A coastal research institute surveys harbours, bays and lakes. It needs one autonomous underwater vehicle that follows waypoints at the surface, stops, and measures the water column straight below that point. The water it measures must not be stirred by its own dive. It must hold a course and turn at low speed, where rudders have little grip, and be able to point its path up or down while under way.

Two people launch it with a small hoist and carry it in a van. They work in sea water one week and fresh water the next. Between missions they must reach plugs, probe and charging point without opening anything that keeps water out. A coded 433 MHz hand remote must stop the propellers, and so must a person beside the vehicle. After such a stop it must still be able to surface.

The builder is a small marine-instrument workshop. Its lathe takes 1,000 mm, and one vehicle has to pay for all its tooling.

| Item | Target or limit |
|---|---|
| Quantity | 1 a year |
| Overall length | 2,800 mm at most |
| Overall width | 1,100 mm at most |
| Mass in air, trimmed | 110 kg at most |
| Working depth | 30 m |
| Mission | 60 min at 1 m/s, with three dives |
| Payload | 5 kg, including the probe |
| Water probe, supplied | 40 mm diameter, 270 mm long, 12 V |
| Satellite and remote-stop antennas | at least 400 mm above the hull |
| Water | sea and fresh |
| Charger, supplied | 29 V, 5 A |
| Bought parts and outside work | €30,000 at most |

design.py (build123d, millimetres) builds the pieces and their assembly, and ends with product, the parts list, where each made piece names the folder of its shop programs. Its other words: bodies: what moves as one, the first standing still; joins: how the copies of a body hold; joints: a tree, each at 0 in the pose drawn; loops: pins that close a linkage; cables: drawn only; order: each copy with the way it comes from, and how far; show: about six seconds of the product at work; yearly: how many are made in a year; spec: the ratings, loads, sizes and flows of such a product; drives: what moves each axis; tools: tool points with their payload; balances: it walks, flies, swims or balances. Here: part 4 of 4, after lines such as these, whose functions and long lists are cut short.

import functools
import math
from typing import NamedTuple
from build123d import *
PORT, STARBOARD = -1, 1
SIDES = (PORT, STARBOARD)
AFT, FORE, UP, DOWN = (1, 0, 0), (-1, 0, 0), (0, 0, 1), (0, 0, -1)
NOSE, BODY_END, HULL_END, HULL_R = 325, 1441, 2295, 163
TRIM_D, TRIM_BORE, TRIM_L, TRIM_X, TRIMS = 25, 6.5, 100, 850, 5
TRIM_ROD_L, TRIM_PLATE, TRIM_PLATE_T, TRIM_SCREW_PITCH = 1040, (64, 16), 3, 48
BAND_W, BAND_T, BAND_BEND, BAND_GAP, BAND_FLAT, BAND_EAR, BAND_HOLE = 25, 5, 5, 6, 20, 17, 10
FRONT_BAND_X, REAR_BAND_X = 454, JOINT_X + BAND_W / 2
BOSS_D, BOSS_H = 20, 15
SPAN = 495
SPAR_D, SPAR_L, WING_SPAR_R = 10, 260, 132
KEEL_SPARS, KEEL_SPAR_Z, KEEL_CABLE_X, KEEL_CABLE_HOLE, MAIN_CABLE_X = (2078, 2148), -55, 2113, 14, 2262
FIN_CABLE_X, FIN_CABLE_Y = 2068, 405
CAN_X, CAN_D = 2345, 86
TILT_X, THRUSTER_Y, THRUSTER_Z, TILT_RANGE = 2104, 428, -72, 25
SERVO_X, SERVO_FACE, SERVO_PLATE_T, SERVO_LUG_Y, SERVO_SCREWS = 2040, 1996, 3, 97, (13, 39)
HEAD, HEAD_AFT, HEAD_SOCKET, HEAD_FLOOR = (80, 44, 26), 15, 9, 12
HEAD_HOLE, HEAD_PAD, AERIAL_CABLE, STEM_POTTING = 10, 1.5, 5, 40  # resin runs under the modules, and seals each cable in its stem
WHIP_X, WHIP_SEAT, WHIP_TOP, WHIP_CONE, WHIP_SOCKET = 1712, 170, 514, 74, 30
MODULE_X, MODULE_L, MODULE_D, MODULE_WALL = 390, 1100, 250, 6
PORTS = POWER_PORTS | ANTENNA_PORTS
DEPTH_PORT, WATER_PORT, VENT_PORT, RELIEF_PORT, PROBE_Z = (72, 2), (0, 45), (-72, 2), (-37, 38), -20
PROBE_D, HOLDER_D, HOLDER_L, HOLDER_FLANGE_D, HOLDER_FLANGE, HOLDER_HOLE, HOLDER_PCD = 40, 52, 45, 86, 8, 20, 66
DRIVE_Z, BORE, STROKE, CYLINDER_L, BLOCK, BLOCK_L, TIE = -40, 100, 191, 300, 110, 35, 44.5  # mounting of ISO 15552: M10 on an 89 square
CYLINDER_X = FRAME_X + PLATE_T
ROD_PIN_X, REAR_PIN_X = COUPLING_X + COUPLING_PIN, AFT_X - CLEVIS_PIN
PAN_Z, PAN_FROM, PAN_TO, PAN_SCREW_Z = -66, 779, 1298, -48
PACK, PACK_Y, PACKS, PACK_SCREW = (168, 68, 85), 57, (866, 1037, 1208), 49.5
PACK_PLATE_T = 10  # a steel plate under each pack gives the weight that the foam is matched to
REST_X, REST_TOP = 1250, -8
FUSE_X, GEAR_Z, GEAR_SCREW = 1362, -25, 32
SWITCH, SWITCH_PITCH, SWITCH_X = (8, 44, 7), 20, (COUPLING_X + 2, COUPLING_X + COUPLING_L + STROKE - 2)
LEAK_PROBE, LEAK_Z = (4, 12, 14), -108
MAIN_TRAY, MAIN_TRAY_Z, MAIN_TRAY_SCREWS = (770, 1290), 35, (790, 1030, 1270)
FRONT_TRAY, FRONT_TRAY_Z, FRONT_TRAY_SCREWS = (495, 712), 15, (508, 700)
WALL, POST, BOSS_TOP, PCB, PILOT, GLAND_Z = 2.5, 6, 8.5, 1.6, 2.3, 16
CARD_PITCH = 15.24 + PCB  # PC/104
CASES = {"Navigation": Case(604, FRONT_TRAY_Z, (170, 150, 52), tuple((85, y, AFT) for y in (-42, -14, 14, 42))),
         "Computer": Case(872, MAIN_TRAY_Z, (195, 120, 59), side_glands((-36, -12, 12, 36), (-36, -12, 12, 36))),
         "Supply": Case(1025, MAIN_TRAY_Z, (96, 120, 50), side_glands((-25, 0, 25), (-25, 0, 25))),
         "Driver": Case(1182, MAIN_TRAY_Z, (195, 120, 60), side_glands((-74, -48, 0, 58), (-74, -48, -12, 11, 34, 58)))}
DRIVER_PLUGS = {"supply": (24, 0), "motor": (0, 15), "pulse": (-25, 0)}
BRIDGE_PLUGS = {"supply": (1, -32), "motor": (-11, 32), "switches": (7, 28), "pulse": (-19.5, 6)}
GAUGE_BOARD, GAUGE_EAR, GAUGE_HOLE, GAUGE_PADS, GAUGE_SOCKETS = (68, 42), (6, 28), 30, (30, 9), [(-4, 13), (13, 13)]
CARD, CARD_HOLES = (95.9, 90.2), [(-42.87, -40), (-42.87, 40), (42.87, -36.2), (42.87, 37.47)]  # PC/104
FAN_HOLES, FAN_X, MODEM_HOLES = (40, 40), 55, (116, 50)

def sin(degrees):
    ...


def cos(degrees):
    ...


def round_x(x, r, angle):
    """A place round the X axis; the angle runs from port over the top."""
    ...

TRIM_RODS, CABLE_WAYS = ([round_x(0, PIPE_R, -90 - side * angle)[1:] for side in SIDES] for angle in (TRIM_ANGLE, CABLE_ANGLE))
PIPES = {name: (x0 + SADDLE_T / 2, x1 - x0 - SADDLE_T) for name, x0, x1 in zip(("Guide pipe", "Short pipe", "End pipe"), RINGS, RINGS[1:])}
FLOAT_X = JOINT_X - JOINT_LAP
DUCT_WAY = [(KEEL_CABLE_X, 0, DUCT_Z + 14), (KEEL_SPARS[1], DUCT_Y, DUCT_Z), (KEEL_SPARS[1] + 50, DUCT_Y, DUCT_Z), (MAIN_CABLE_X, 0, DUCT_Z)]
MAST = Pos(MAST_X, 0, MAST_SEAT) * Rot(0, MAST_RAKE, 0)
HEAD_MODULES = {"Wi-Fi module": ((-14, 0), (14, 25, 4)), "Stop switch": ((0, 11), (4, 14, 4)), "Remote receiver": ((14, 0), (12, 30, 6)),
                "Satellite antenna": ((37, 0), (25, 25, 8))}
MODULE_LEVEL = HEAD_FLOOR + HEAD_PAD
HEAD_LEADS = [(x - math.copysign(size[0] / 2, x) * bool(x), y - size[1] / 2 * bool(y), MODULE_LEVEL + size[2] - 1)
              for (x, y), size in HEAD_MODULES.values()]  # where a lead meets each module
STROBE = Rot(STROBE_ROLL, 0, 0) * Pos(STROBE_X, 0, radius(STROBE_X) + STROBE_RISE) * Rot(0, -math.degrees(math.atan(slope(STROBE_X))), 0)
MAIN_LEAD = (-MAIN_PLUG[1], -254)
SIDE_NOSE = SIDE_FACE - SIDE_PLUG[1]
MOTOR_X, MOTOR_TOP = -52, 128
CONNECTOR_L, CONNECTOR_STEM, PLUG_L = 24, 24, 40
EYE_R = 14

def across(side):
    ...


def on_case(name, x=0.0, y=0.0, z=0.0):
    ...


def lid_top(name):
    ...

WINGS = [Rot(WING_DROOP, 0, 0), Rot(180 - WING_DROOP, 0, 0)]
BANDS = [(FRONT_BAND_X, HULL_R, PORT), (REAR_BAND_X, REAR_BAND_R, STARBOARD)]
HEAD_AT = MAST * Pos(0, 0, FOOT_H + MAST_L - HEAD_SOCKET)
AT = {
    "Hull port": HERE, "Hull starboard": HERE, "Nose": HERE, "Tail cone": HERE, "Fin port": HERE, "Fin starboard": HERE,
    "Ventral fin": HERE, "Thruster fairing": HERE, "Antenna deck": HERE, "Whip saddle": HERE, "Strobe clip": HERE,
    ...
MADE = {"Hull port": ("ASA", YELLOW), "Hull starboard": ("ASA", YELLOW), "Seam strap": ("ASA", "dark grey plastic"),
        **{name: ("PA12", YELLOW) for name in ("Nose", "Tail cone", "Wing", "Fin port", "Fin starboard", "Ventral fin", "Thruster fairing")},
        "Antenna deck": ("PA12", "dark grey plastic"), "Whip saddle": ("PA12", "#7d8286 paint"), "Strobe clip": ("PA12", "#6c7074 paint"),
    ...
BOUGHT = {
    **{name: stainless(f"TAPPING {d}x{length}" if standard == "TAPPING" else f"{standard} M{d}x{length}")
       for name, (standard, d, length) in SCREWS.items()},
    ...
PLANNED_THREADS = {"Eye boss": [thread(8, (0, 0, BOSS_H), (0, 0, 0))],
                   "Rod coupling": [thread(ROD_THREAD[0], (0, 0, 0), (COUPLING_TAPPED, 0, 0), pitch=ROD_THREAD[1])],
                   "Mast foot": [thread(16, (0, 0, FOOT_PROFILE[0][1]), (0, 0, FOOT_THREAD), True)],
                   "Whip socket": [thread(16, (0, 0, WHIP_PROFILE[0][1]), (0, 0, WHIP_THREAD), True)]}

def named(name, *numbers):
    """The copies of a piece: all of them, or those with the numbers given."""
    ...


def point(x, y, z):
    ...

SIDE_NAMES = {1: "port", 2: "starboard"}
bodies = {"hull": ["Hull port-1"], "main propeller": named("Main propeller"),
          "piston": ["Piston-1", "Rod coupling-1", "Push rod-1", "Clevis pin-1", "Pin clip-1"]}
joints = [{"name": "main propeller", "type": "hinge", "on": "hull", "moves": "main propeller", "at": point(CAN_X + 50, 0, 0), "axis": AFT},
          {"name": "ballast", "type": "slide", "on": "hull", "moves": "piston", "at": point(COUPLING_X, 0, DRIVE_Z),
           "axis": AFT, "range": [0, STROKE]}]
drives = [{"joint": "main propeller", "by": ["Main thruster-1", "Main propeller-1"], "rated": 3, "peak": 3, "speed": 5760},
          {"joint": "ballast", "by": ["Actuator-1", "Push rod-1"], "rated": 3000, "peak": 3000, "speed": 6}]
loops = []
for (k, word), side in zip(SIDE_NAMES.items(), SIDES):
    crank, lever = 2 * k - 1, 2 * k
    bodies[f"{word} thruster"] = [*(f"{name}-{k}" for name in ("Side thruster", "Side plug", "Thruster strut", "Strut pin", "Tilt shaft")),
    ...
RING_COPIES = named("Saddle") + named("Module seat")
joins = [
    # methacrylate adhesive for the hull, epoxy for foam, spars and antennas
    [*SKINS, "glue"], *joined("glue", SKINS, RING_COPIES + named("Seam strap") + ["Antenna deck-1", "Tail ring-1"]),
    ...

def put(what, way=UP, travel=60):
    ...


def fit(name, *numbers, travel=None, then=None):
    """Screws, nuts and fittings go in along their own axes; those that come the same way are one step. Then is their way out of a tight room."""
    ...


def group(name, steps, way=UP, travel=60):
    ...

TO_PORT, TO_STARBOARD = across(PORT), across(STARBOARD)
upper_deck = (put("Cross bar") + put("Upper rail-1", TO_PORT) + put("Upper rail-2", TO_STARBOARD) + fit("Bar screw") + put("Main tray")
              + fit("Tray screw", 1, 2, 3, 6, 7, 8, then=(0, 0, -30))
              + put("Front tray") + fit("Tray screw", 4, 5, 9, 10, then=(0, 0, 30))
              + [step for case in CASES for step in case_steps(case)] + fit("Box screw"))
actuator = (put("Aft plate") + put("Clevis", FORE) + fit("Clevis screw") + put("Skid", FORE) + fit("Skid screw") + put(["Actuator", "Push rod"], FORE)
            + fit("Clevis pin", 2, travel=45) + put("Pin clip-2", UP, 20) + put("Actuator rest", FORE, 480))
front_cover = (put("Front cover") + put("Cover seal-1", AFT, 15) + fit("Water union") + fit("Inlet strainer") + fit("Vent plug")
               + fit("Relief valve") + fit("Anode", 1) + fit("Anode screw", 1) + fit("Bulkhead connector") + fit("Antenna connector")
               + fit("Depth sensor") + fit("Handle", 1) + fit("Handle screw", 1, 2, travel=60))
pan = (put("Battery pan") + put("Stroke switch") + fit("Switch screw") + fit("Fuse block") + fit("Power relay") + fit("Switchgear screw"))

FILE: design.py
chassis = (put(["Ballast cylinder", "Piston"]) + put("Middle plate", AFT, 80) + fit("Cylinder screw") + put("Front plate", FORE)
           + put("Leak probe", AFT, 10)
           + put("Rod coupling", AFT) + group("actuator", actuator, AFT) + fit("Clevis pin", 1, travel=45) + put("Pin clip-1", TO_PORT, 20)
           + group("pan", pan, DOWN, 220) + fit("Pan screw") + fit("Rest screw")
           + put("Lower rail-1", TO_PORT) + put("Lower rail-2", TO_STARBOARD) + fit("Rail screw")
           + put("Gauge board") + fit("Gauge screw") + put("Pack plate", UP, 110)
           + put("Battery pack", UP, 110) + put("Chassis runner", DOWN) + fit("Pack screw")
           + group("upper deck", upper_deck, UP, 120) + fit("Frame screw")
           + fit("Water elbow") + put("Water hose", FORE) + group("front cover", front_cover, FORE) + fit("Chassis screw"))
aft_cover = (put("Aft cover") + put("Cover seal-2", FORE, 15) + fit("Anode", 2) + fit("Anode screw", 2) + fit("Handle", 2)
             + fit("Handle screw", 3, 4, travel=60))
module = (put("Module tube") + put("Seal collar-1", FORE) + put("Seal collar-2", AFT) + group("chassis", chassis, FORE, MODULE_L)
          + group("aft cover", aft_cover, AFT) + fit("Cover screw")
          + put("Probe holder", FORE) + fit("Holder screw") + put("Water probe", FORE) + fit("Probe screw"))


def fin_steps(k, side):
    """A fin with its spar tube and thruster goes onto the tail cone, and its shaft into the lever."""
    out, word = across(side), SIDE_NAMES[k]
    tube = put(f"Spar tube-{k}") + put(f"Tilt bush-{2 * k - 1}", across(-side), 15) + put(f"Tilt bush-{2 * k}", out, 15)
    thruster = put([f"Side thruster-{k}", f"Side propeller-{k}"]) + put(f"Thruster strut-{k}") + fit("Strut screw", 2 * k - 1, 2 * k)
    fin = (put(f"Fin {word}-1") + [{"put": [f"Fin grommet-{k}"], "path": [[0, side * 17, 0], [0, 0, -30]]}]
           + group(f"{word} spar tube", tube, across(-side), 380) + group(f"{word} side thruster", thruster, DOWN)
           + put(f"Tilt shaft-{k}", out, SPAN) + fit("Strut pin", k) + fit("Side plug", k) + put(f"Fin tab-{k}"))
    return group(f"{word} fin", fin, out, 80) + put(f"Tilt lever-{2 * k}", across(-side), 12) + fit("Lever screw", 2 * k)

servos = (put("Servo plate") + put(["Tilt servo", "Servo shaft"], AFT) + fit("Servo screw") + put("Tilt lever-1", TO_PORT, 12)
          + put("Tilt lever-3", TO_STARBOARD, 12) + fit("Lever screw", 1, 3) + fit("Tilt link", travel=6) + fit("Link screw", 1, 3, travel=14))
rear_band = put("Rear band") + put("Eye boss-2") + fit("Lifting eye", 2)
tail = (put("Tail cone") + fit("Tail insert") + put("Grommet-1", DOWN, 40)
        + group("tail ring", put("Tail ring") + fit("Ring insert"), FORE) + fit("Tail screw")
        + group("rear band", rear_band, AFT, 340) + fit("Band screw", 2) + fit("Band nut", 2, travel=10)
        + put(named("Spar", 5, 6), DOWN) + group("fairing", put("Thruster fairing") + put("Grommet-2", DOWN, 10), DOWN, 280)
        + put("Ventral fin", DOWN, 110) + fin_steps(1, PORT) + fin_steps(2, STARBOARD)
        + group("servos", servos, FORE, 180) + fit("Servo plate screw") + fit("Link screw", 2, 4, travel=20, then=(-180, 0, 0))
        + put(["Main thruster", "Main propeller"], UP, 400) + fit("Clamp nut") + fit("Clamp screw") + fit("Main plug")
        + [step for disc in named("Tail float") for step in put(disc, FORE)])
frame = put(RING_COPIES[0]) + [step for name, ring in zip(PIPES, RING_COPIES[1:]) for step in put(name, AFT) + put(ring, AFT)]


def trim_steps(k):
    """Weights and plate are set between their nuts on the bench, and the rod is slid into its pipe."""
    nuts, weights = named("Trim nut")[4 * k - 4:4 * k], named("Trim weight")[TRIMS * (k - 1):TRIMS * k]
    threaded = [nuts[0], *weights[::-1], *nuts[1:3], f"Trim plate-{k}", nuts[3]]
    steps = put(f"Trim rod-{k}") + [step for copy in threaded for step in put(copy, FORE, TRIM_ROD_L)]
    return group(f"{SIDE_NAMES[k]} trim rod", steps, FORE, TRIM_ROD_L + 70)


def poured(copy):
    return [{"put": [copy], "in_place": "poured"}]


head = put("Antenna head") + put(list(HEAD_MODULES), Plane(MAST).z_dir) + poured("Potting-1")
mast = put("Mast foot") + fit("Mast", travel=40) + group("head", head, Plane(MAST).z_dir) + poured("Stem potting-1")
whip = put("Whip socket") + put("Whip") + poured("Stem potting-2")
order = (put("Hull starboard") + put("Foam shell-2", TO_PORT, 200) + group("frame", frame, TO_PORT, 340)
         + put("Seam strap", TO_PORT, 340) + group("deck", put("Antenna deck") + fit("Deck nut"), TO_PORT)
         + group("tail", tail, TO_PORT, 700) + group("port skin", put("Hull port") + put("Foam shell-1", TO_STARBOARD, 200), TO_PORT, 200)
         + fit("Spar", 1, 2, 3, 4, travel=40) + [step for k, wing in enumerate(WINGS, 1) for step in put(f"Wing-{k}", -Plane(wing).y_dir, SPAR_L)]
         + put("Mast saddle") + group("mast", mast, Plane(MAST).z_dir) + put("Whip saddle") + group("whip", whip)
         + group("strobe", put("Strobe clip") + put(["Strobe", "Strobe lens"], Plane(STROBE).x_dir))
         + group("module", module, FORE, 1300) + put("Retainer", FORE, 400) + fit("Retainer screw")
         + fit("Wet plug") + fit("Antenna plug") + trim_steps(1) + trim_steps(2) + fit("Trim screw")
         + group("front band", put("Front band") + put("Eye boss-1") + fit("Lifting eye", 1), FORE, 400)
         + fit("Band screw", 1) + fit("Band nut", 1, travel=10)
         + group("nose", put("Nose") + fit("Nose insert"), FORE, 340) + fit("Nose screw"))


# ---------------------------------------------------------------- cables
#   24 V, 36 Ah  three strings of two packs > fuse block (3 x 20 A; two strings carry the full 30 A) > gauge board (shunt) > relay box
#   29 V,  5 A   charger > the six packs' thermostats in series, which end a charge at 45 C > 7.5 A fuse > the battery's side of the relays
#   24 V,  1 A   the battery's side of the relays > 1 A fuse > remote receiver
#   24 V, 16 A   latching relay > normally open relay > 20 A fuse > main thruster, which has its own drive; two pins a pole in its connector
#   24 V,  9 A   latching relay > normally open relay > 15 A fuse > both driver boards, each with a 7.5 A fuse of its own
#   24 V,  7 A   latching relay > 10 A fuse > bus terminal > both converters and the bridge board; no thruster hangs on this fuse
#   12 V,  4 A   converter > servo controller and tilt servos; radio modem; through the PC/104 stack, probe and depth sensor
#    5 V,  5 A   converter > PC/104 stack, with fan and Wi-Fi module; satellite receiver, with its antenna, compass and humidity sensor
# Drives and inputs
#   main thruster (16 A)      RS-485 from the serial card, in its own wet cable
#   side thrusters (4.25 A)   servo controller > driver board (MOSFET, one way only; off without a pulse) > wet cable through the fin
#   tilt servos (1.3 A)       pulse and 12 V from the servo controller; each shares a connector with its thruster
#   ballast actuator (3 A)    servo controller > bridge board (limited to 3.7 A), which blows the cylinder if the pulse stays away;
#                             the two stroke switches block it there; its screw locks itself
#   piston's place            the actuator's potentiometer and both stroke switches > the servo controller's inputs > serial card
#   depth, humidity, leak     analogue card; gauge, compass, satellite receiver, modem and probe: serial card
#   antennas                  50 ohm coaxial cable from receiver and modem, through the coaxial contacts, to the mast's head and the whip
#   mast's eight pins         24 V, 5 V, return; the latching relay's set and reset; the normally open relay's hold; the Wi-Fi data pair
#   stop                      the remote receiver in the mast's head holds the normally open relay, through the stop switch: the remote's stop,
#                             a magnet held to the head, a broken lead or a blown 1 A fuse stops all three propellers until the remote
#                             starts them again, and leaves the ballast drive able to surface. The computer empties the cylinder once the
#                             main thruster's drive falls silent. Only a second remote, kept ashore, sets and resets the latching relay
#                             through the receiver, and so cuts every drive
def cable(d, colour, marks, ends_on="hull"):
    """A cable through places, each with its direction; its end may ride on another body."""
    bodies_on_way = ["hull"] * (len(marks) - 1) + [ends_on]
    through = [[body, [round(v, 2) for v in point(*at)], [round(v, 3) for v in Vector(way).normalized()]]
               for body, (at, way) in zip(bodies_on_way, marks)]
    return {"d": d, "finish": colour, "through": through}


def bends(d, *corners):
    """The places and directions of a way along straight runs, with bends of a little over three diameters."""
    corners = [Vector(c) for c in corners]
    runs = [(b - a).normalized() for a, b in zip(corners, corners[1:])]
    marks = [(corners[0], runs[0])]
    for corner, before, after in zip(corners[1:], runs, runs[1:]):
        turn = math.radians(before.get_angle(after))
        back = max(3.3 * d * math.tan(turn / 2), d)
        marks += [(corner - before * back, before), (corner + after * back, after)]
    marks.append((corners[-1], runs[-1]))
    return [m for m, later in zip(marks, marks[1:]) if (later[0] - m[0]).dot(m[1]) > 1] + marks[-1:]


def lead(d, colour, *corners, ends_on="hull"):
    return cable(d, colour, bends(d, *corners), ends_on)


GREY_LEAD, BLACK_LEAD, RED_LEAD, ROPE = "grey rubber", "black rubber", "#c0281e rubber", "#d9cfb6 rubber"
LANE, GLAND_LEVEL = 100, MAIN_TRAY_Z + GLAND_Z
TERMINAL_Y = {"Computer": CARD[1] / 2, "Supply": 34, "Driver": 37}


def from_box(case, x, side, way=0, level=GLAND_LEVEL):
    """From a terminal out through a gland, and on into the lane beside the boxes, aft (1) or forward (-1)."""
    x += CASES[case].x
    out = [(x, side * TERMINAL_Y[case], GLAND_LEVEL), (x, side * LANE, GLAND_LEVEL)]
    return out + [(x + way * 45, side * LANE, level)] * (level != GLAND_LEVEL)


def to_box(case, x, side, way=0, level=GLAND_LEVEL):
    return from_box(case, x, side, way, level)[::-1]


def to_front_cover(name, y, z):
    """Forward past the navigation box, in the lane at y and z, and on to a connector's stem."""
    return [(GAP_FROM, y, z), (FRONT_RUN, y, z), (FRONT_TURN, *PORTS[name]), (INNER_X, *PORTS[name])]


def from_plug(name):
    return (MODULE_X - CONNECTOR_L - PLUG_L, *PORTS[name])


def navigation(x, y, z=GLAND_Z):
    return on_case("Navigation", x, y, z)


def gauge(x, y, z=0.0):
    return (REST_X + x, y, REST_TOP + PCB + z)


def plug(board, copy, at):
    """Where a plug of a driver board or the bridge board lies in their box."""
    x, y, _ = (AT[board][copy] * Pos(*at)).position
    return x - CASES["Driver"].x, y


def hop(d, colour, case, a, b, low, high):
    """A short lead inside a box, from one board up and over to another."""
    return lead(d, colour, on_case(case, *a, low[0]), on_case(case, *a, high), on_case(case, *b, high), on_case(case, *b, low[1]))


BOARD_TOP, PACK_LEAD_Z, INNER_X = BOSS_TOP + PCB, PAN_Z + PACK_PLATE_T + PACK[2] - 4, MODULE_X + CONNECTOR_STEM
MODEM_END, MODEM_Z, NAVIGATION_LEVEL = 68.5, lid_top("Navigation") + 14, FRONT_TRAY_Z + GLAND_Z
# Stations along X where the looms turn: behind the front cover, about the gap between the trays, and behind the packs
FRONT_TURN, FRONT_RUN, GAP_FROM, GAP_X, GAP_TO, LANE_END, LOOM_X = 445, 505, 715, 735, 755, 785, 1300
FUSE_Y, RELAY_Y, RELAY_X, RELAY_TOP, POWER_LEVEL = -72, 70, FUSE_X - 28, GEAR_Z + 22, 45
PIPE_EXIT, LOOP_X, LOOP_R, FLOAT_LEVEL = 1515, 1640, 50, -30
WORD_AND_SIDE = list(zip(SIDE_NAMES.values(), SIDES))
DATA_SOCKET, SWITCH_LEAD_Y = [-v for v in GAUGE_SOCKETS[0]], SWITCH[1] / 2 - 1.7
THRUSTER_FEED = (34, 55)  # inside its gland, the side thrusters' supply parts into a lead for each driver board

battery_leads = []
for k, x in enumerate(PACKS):
    link_x, link_y = x - 40, PACK_Y - PACK[1] / 2  # it joins the two packs of a string, under the other leads
    battery_leads.append(lead(3.6, RED_LEAD, (link_x, -link_y, PACK_LEAD_Z), (link_x, 0, PACK_LEAD_Z - 14), (link_x, link_y, PACK_LEAD_Z)))
    thermostats = [(x + 40, side * link_y, PACK_LEAD_Z - 5 * (not side)) for side in (PORT, 0, STARBOARD)]  # into the charger's cable
    battery_leads.append(lead(2.5, GREY_LEAD, *thermostats))
    for colour, side in ((RED_LEAD, PORT), (BLACK_LEAD, STARBOARD)):
        lane, fuse = side * (2 + 4 * k), (FUSE_X + 16 * (k - 1), FUSE_Y + 4 * side)
        way = [(x, side * (PACK_Y - PACK[1] / 2)), (x, lane), (LOOM_X + 4, lane), (LOOM_X + 4, fuse[1]), fuse]
        battery_leads.append(lead(3.6, colour, *((*at, PACK_LEAD_Z) for at in way), (*fuse, GEAR_Z + 22)))
for colour, side in ((BLACK_LEAD, PORT), (RED_LEAD, STARBOARD)):
    x, y, z, level, lane = GAUGE_PADS[0], side * GAUGE_PADS[1], GEAR_Z + 8 * side, 10 + 2 * side, 2 * side - 6
    battery_leads += [lead(3.6, colour, (FUSE_X - 28, FUSE_Y, z), (LOOM_X + 5, FUSE_Y, z), (LOOM_X + 5, -50, level), (LOOM_X + 5, y, level),
                           gauge(x, y, level - REST_TOP - PCB), gauge(x, y)),
                      lead(3.6, colour, gauge(-x, y), gauge(-x, y, 21), gauge(-8, lane, 21), (LOOM_X + 8, lane, 14.6), (LOOM_X + 8, 45, 14),
                           (LOOM_X + 8, RELAY_Y, z), (RELAY_X, RELAY_Y, z))]
power_leads = [
    lead(5, RED_LEAD, (INNER_X, *PORTS["charger"]), (GAP_X - 8, *PORTS["charger"]), (GAP_X - 8, PORTS["charger"][0], 20), (GAP_X - 8, 0, 20),
         (LOOM_X + 12, 0, 20), (LOOM_X + 12, 50, 4), (LOOM_X + 12, RELAY_Y, GEAR_Z), (RELAY_X, RELAY_Y, GEAR_Z)),
    lead(7, RED_LEAD, (FUSE_X + 18, RELAY_Y, RELAY_TOP), (FUSE_X + 18, RELAY_Y, 83), (GAP_TO + 10, RELAY_Y, 83),
         *to_front_cover("main thruster", 48, 87)),
    lead(5, RED_LEAD, (FUSE_X - 12, RELAY_Y + 2, RELAY_TOP), (FUSE_X - 12, RELAY_Y + 2, POWER_LEVEL), (LOOM_X, LANE, POWER_LEVEL),
         *to_box("Supply", 0, STARBOARD, 1, POWER_LEVEL)),
    lead(5, RED_LEAD, (FUSE_X - 22, RELAY_Y + 8, RELAY_TOP), (FUSE_X - 22, RELAY_Y + 8, 39), (LOOM_X - 6, LANE, 39),
         *to_box("Driver", THRUSTER_FEED[0], STARBOARD, 1, 39)[:-1], on_case("Driver", *THRUSTER_FEED, GLAND_Z)),
    lead(3, GREY_LEAD, (FUSE_X + 4, RELAY_Y - 5, RELAY_TOP), (FUSE_X + 4, RELAY_Y - 5, 72), (GAP_TO, RELAY_Y - 5, 72), *to_front_cover("mast", 62, 77)),
    lead(5, RED_LEAD, *from_box("Supply", 0, PORT, 1, POWER_LEVEL), *to_box("Driver", 0, PORT, -1, POWER_LEVEL)),
    lead(4, RED_LEAD, *from_box("Supply", -25, PORT), *to_box("Computer", 36, PORT)),
    lead(4, RED_LEAD, *from_box("Supply", 25, PORT), *to_box("Driver", -74, PORT)),
    lead(4, RED_LEAD, *from_box("Supply", -25, STARBOARD, -1, POWER_LEVEL), (800, LANE, POWER_LEVEL), (760, 80, 44), (GAP_X, 14, NAVIGATION_LEVEL),
         navigation(76, 14), navigation(63, 20)),
    lead(3, RED_LEAD, *from_box("Supply", 25, STARBOARD, -1, 40), (790, LANE, 40), (GAP_TO, 50, 62), (GAP_FROM, 14, FRONT_TRAY_Z + MODEM_Z),
         navigation(MODEM_END, 14, MODEM_Z)),
]
signal_leads = [
    lead(4, GREY_LEAD, *from_box("Computer", -36, PORT), (775, -LANE, GLAND_LEVEL), (GAP_X, -42, NAVIGATION_LEVEL), navigation(61, -42)),
    lead(4, GREY_LEAD, *from_box("Computer", 36, STARBOARD, 1, 56), *to_box("Driver", -74, STARBOARD, -1, 56)),
    lead(3, GREY_LEAD, *from_box("Computer", 12, PORT, 1, 39), (LOOM_X, -LANE, 39), (LOOM_X, -50, 39), (LOOM_X, DATA_SOCKET[1], 23),
         gauge(*DATA_SOCKET, 29.4), gauge(*DATA_SOCKET)),
    lead(3, GREY_LEAD, *from_box("Computer", 12, STARBOARD, -1, 56), (LANE_END, LANE, 56), (GAP_TO, 60, 72), *to_front_cover("main thruster", 41, 80)),
    lead(3, GREY_LEAD, *from_box("Computer", -12, STARBOARD, -1, 36), (LANE_END, LANE, 36), (GAP_X - 12, 84, 36), (GAP_X - 12, 68, -26),
         (INNER_X + 13, 68, -26), (INNER_X + 13, *DEPTH_PORT), (INNER_X, *DEPTH_PORT)),
    lead(2, GREY_LEAD, *from_box("Computer", -12, STARBOARD, -1, 33), (LANE_END, LANE, 33), (GAP_X - 6, 88, 33), (GAP_X - 6, 64, -56),
         (FRONT_RUN + 55, 64, -56), (FRONT_RUN, 58, -96), (CYLINDER_X + 22, 0, LEAK_Z), (CYLINDER_X + LEAK_PROBE[0], 0, LEAK_Z)),
    lead(4, GREY_LEAD, *from_box("Computer", -36, STARBOARD), (LANE_END, LANE, GLAND_LEVEL), (GAP_X + 3, 78, GLAND_LEVEL), (GAP_X + 3, *PORTS["probe"]),
         (INNER_X, *PORTS["probe"])),
]
drive_leads = [
    *(lead(d, colour, *from_box("Driver", x, side), (CASES["Driver"].x + x - 45, side * y, z), *to_front_cover(word, side * y, z))
      for word, side in WORD_AND_SIDE for d, colour, x, y, z in ((4, GREY_LEAD, -48, 90, 63), (5, BLACK_LEAD, 58, 85, 70))),
    lead(4, BLACK_LEAD, *from_box("Driver", -12, STARBOARD, 1, 55), (REAR_PIN_X + MOTOR_X, LANE, 55), (REAR_PIN_X + MOTOR_X, 31.5, 55)),
    *(lead(2.5, GREY_LEAD, on_case("Driver", 11, BRIDGE_PLUGS["switches"][1], GLAND_Z - 2), *from_box("Driver", 11, STARBOARD, -1, 47),
           (LANE_END, LANE, 47), (GAP_X + 11, 88, 44), (GAP_X + 11, SWITCH_LEAD_Y, z), (x, SWITCH_LEAD_Y, z), (x, SWITCH_LEAD_Y, PAN_Z + SWITCH[2]))
      for x, z in zip(SWITCH_X, (20.5, 17.5))),
]
radio_leads = [
    lead(3, GREY_LEAD, *from_box("Computer", -12, PORT, -1, 56), (LANE_END, -LANE, 56), (GAP_TO, -62, 77), (FRONT_RUN, -62, 77), (FRONT_RUN - 15, -40, 64),
         (FRONT_RUN - 35, 30, 64), (FRONT_TURN, *PORTS["mast"]), (INNER_X, *PORTS["mast"])),
    lead(4, GREY_LEAD, navigation(61, -28), navigation(76, -14), navigation(124, -14), navigation(124, -14, MODEM_Z),
         navigation(MODEM_END, -14, MODEM_Z)),
    lead(4, BLACK_LEAD, navigation(-MODEM_END, -20, MODEM_Z), (FRONT_RUN, -20, FRONT_TRAY_Z + MODEM_Z), (FRONT_TURN, *PORTS["whip"]),
         (INNER_X, *PORTS["whip"])),
    lead(4, BLACK_LEAD, navigation(64, 42), navigation(126, 42), navigation(126, 54, 62), *to_front_cover("mast", 54, 77)[1:]),
]
box_leads = [
    hop(2.5, GREY_LEAD, "Navigation", (57, -38), (60, 26), (BOARD_TOP + 12,) * 2, 40),
    hop(2, GREY_LEAD, "Navigation", (-45, -36), (57, -48), (BOARD_TOP + 6, BOARD_TOP + 12), 40),
    *(hop(2.5, RED_LEAD, "Supply", (0, 12 * side), (25 * side, 26 * side), (BOARD_TOP + 18, BOARD_TOP + 22), 43) for side in SIDES),
    hop(2, RED_LEAD, "Supply", (25, -20), (-18, -32), (BOARD_TOP + 22,) * 2, 47),
    hop(2, GREY_LEAD, "Driver", (-50, 33), plug("Bridge board", 0, BRIDGE_PLUGS["pulse"]), (BOARD_TOP + 13, BOARD_TOP), 40),
    *(hop(2, GREY_LEAD, "Driver", (-44, side * 33), plug("Driver board", k, DRIVER_PLUGS["pulse"]), (BOARD_TOP + 13, BOARD_TOP), 50)
      for k, side in enumerate(SIDES)),
    *(lead(2.8, RED_LEAD, *(on_case("Driver", *at) for at in ((*THRUSTER_FEED, GLAND_Z), (THRUSTER_FEED[0], 40, GLAND_Z), (THRUSTER_FEED[0], 40, 42),
                                                              (*socket, 42), (*socket, BOARD_TOP))))
      for socket in (plug("Driver board", k, DRIVER_PLUGS["supply"]) for k in range(2))),
    lead(1.5, BLACK_LEAD, on_case("Computer", FAN_X - 8, 10, lid_top("Computer")), on_case("Computer", FAN_X - 8, 10, 52),
         on_case("Computer", 7, 10, 52), on_case("Computer", 3, 10, BOARD_TOP + 2 * CARD_PITCH + 4)),
]


def hull_run(name, side, place, turn):
    """From a plug on the front cover, round in the nose at turn, and aft through a cable pipe; place is where it lies in the pipe."""
    start, (y, z) = from_plug(name), CABLE_WAYS[SIDES.index(side)]
    way = (y + side * place[0], z + place[1])
    return [start, (turn, *start[1:]), (turn, *way), (PIPE_EXIT, *way)]


def tail_lead(d, run, entry, lane, level, *corners, curl=(), ends_on="hull"):
    """On round a loop, whose slack lets the tail be drawn off by 300 to reach the servos, and through the floats into the tail."""
    loop = [((LOOP_X + LOOP_R * sin(a), entry + (lane - entry) * a / 360, level + LOOP_R - LOOP_R * cos(a)), (cos(a), 0, sin(a)))
            for a in range(90, 361, 90)]
    before = bends(d, *run, (LOOP_X - 50, entry, level), (LOOP_X, entry, level))
    onward = bends(d, (LOOP_X, lane, level), (FLOAT_X + 5, lane, level), *corners)
    return cable(d, BLACK_LEAD, [*before, *loop, *onward[1:], *curl], ends_on)


def thruster_curl(side):
    """Under the fin the cable swings forward and into the motor's nose, with slack for the tilt."""
    nose, y = TILT_X + SIDE_NOSE, side * THRUSTER_Y
    return [((nose - 10, side * (FIN_CABLE_Y + 10.5), -37), (-0.84, side * 0.55, -0.03)), ((nose - 26, y - side * 2, THRUSTER_Z + 16), DOWN),
            ((nose - 10, y, THRUSTER_Z), AFT), ((nose, y, THRUSTER_Z), AFT)]


KEEL_LEVEL, THRUSTER_LANE, SERVO_LEAD_Y, PROBE_LEAD_X, WHIP_LEVEL = FLOAT_LEVEL - 6, 36, 26, MODULE_X - 138, 107
wet_leads = [
    tail_lead(8, hull_run("main thruster", STARBOARD, (0, -7), 284), 14, 0, KEEL_LEVEL, (KEEL_CABLE_X, 0, KEEL_LEVEL), *DUCT_WAY,
              (MAIN_CABLE_X, 0, MAIN_LEAD[1]), (CAN_X + MAIN_LEAD[0], 0, MAIN_LEAD[1])),
    *(tail_lead(5, hull_run(word, side, (7, 3), 304), side * 60, side * THRUSTER_LANE, -14, (2015, side * 76, FLOAT_LEVEL),
                (FIN_CABLE_X, side * 76, 0), (FIN_CABLE_X, side * FIN_CABLE_Y, 0), (FIN_CABLE_X, side * FIN_CABLE_Y, -18),
                curl=thruster_curl(side), ends_on=f"{word} thruster") for word, side in WORD_AND_SIDE),
    *(tail_lead(4, hull_run(word, side, (0, 6), 310), side * 40, side * SERVO_LEAD_Y, FLOAT_LEVEL, (SERVO_X + 44, side * SERVO_LEAD_Y, FLOAT_LEVEL),
                (SERVO_X + 44, side * SERVO_LEAD_Y, 0), (SERVO_X + 26, side * SERVO_LEAD_Y, 0)) for word, side in WORD_AND_SIDE),
    lead(AERIAL_CABLE, BLACK_LEAD, *hull_run("mast", STARBOARD, (-7, 3), 296), (PIPE_EXIT + 5, 100, 40), (MAST * Pos(0, 0, -80)).position,
         (HEAD_AT * Pos(0, 0, MODULE_LEVEL)).position),
    *(lead(1, BLACK_LEAD, *((HEAD_AT * Pos(*at)).position for at in ((0, 0, HEAD_FLOOR), (0, 0, z), (x, y, z)))) for x, y, z in HEAD_LEADS),
    lead(AERIAL_CABLE, BLACK_LEAD, *hull_run("whip", PORT, (-7, 3), 296), (LOOP_X - 40, -90, 85), (LOOP_X + 20, 0, WHIP_LEVEL), (WHIP_X, 0, WHIP_LEVEL),
         (WHIP_X, 0, WHIP_SEAT + WHIP_CONE - WHIP_SOCKET)),
    lead(5, BLACK_LEAD, (PROBE_LEAD_X, PROBE_D / 2 + 10, PROBE_Z), (PROBE_LEAD_X, 52, PROBE_Z), (PROBE_LEAD_X + 22, *PORTS["probe"]), from_plug("probe")),
]

# The handling line is knotted to both eyes, and a turn of it is taken round the hull beside the front band.
ROPE_D = 7
FRONT_EYE, REAR_EYE = (r + BAND_T + BOSS_H + EYE_R + 4.5 for _, r, _ in BANDS)
ROPE_R, ROPE_ASIDE = HULL_R + BAND_T + ROPE_D / 2 + 1, (BAND_W + ROPE_D) / 2 + 1


def knot(x, z):
    turns = [((x + 22 * sin(a), 13 * cos(a), z - 6 + a / 45), (22 * cos(a), -13 * sin(a), 1)) for a in range(0, 1081, 45)]
    return cable(ROPE_D, ROPE, turns + [((x + 15, 15, z + 35), (0.2, -0.4, 1)), ((x + 21, 8, z + 60), (0.5, 0, 0.85))])


handling_line = lead(ROPE_D, ROPE, (FRONT_BAND_X, -8, FRONT_EYE), (FRONT_BAND_X, 30, FRONT_EYE), (436, 4, 298), (520, 4, 250), (630, 10, 190),
                     (760, 18, 168), (1450, 22, 168), (1560, 26, 167), (WHIP_X, 36, 166), (1880, 22, 146), (REAR_BAND_X - 6, 36, REAR_EYE),
                     (REAR_BAND_X, -8, REAR_EYE))
round_hull = [(round_x(FRONT_BAND_X + ROPE_ASIDE * (1 if -120 < a < 20 else -1), ROPE_R, a), (0, -sin(a), -cos(a)))
              for a in (60, 40, *range(5, -240, -35))]
hull_turn = cable(ROPE_D, ROPE, [((FRONT_BAND_X - 12, -14, FRONT_EYE - 14), (0, -cos(25), -sin(25))), *round_hull,
                                 ((FRONT_BAND_X - 12, 14, FRONT_EYE - 14), (0, -cos(25), sin(25)))])
ropes = [handling_line, hull_turn, knot(FRONT_BAND_X, FRONT_EYE), knot(REAR_BAND_X, REAR_EYE)]
cables = battery_leads + power_leads + signal_leads + drive_leads + radio_leads + box_leads + wet_leads + ropes


product = {
    "name": "Autonomous underwater vehicle",
    "yearly": 1,
    "pieces": {**{name: {"folder": name.lower().replace(" ", "_"), "material": material, "finish": finish,
                         **({"threads": PLANNED_THREADS[name]} if name in PLANNED_THREADS else {})}
                  for name, (material, finish) in MADE.items()}, **BOUGHT},
    "bodies": bodies, "joins": joins, "joints": joints, "loops": loops, "drives": drives, "cables": cables, "order": order,
    "balances": True,  # it swims; ashore it lies in a cradle
    # The payload is the probe and what else is carried in the flooded nose; foam is added to match its weight in water.
    "tools": [{"on": "Water probe-1", "at": point(MODULE_X - 250, 0, PROBE_Z), "payload_kg": 5}],
    "show": [{"move": {"main propeller": 1080, "port propeller": 1440, "starboard propeller": 1440}, "seconds": 1.2, "steady": True},
             {"move": {"main propeller": 1800, "port propeller": 2880, "starboard propeller": 1440}, "seconds": 0.8, "steady": True},
             {"move": {"main propeller": 2520, "port propeller": 3960, "starboard propeller": 2520, "port tilt": -TILT_RANGE,
                       "starboard tilt": -TILT_RANGE}, "seconds": 1},
             {"move": {"ballast": STROKE, "port tilt": 0, "starboard tilt": 0}, "seconds": 1.2},
             {"move": {"ballast": 0, "main propeller": 3240, "port propeller": 5040, "starboard propeller": 3600, "port tilt": TILT_RANGE,
                       "starboard tilt": TILT_RANGE}, "seconds": 1.2},
             {"move": {"main propeller": 3960, "port propeller": 6120, "starboard propeller": 4680, "port tilt": 0, "starboard tilt": 0},
              "seconds": 0.8}],
    "spec": {"grams": 90000, "volts": 24, "watts": 720, "ip": 68,
             "work": [{"drive": "ballast", "by": "motor", "out": "ballast", "travel": STROKE, "newtons": 2400, "rated": 3000}],
             # It is hoisted from a spreader, slowly enough for the hull to drain; the front eye is nearer the centre of gravity.
             "loads": [{"on": "Lifting eye-1", "newtons": 550, "way": UP}, {"on": "Lifting eye-2", "newtons": 450, "way": UP},
                       {"on": "Main thruster-1", "newtons": 110, "way": FORE},
                       *({"on": copy, "newtons": 25, "way": FORE} for copy in named("Side thruster")),
                       {"joint": "ballast", "newtons": 3000}],
             "flows": [{"of": "water", "bar": 3, "in": point(MODULE_X - 18, *WATER_PORT),
                        "out": point(CYLINDER_X + BLOCK_L + 2, 0, DRIVE_Z), "bore": 7}]},
}
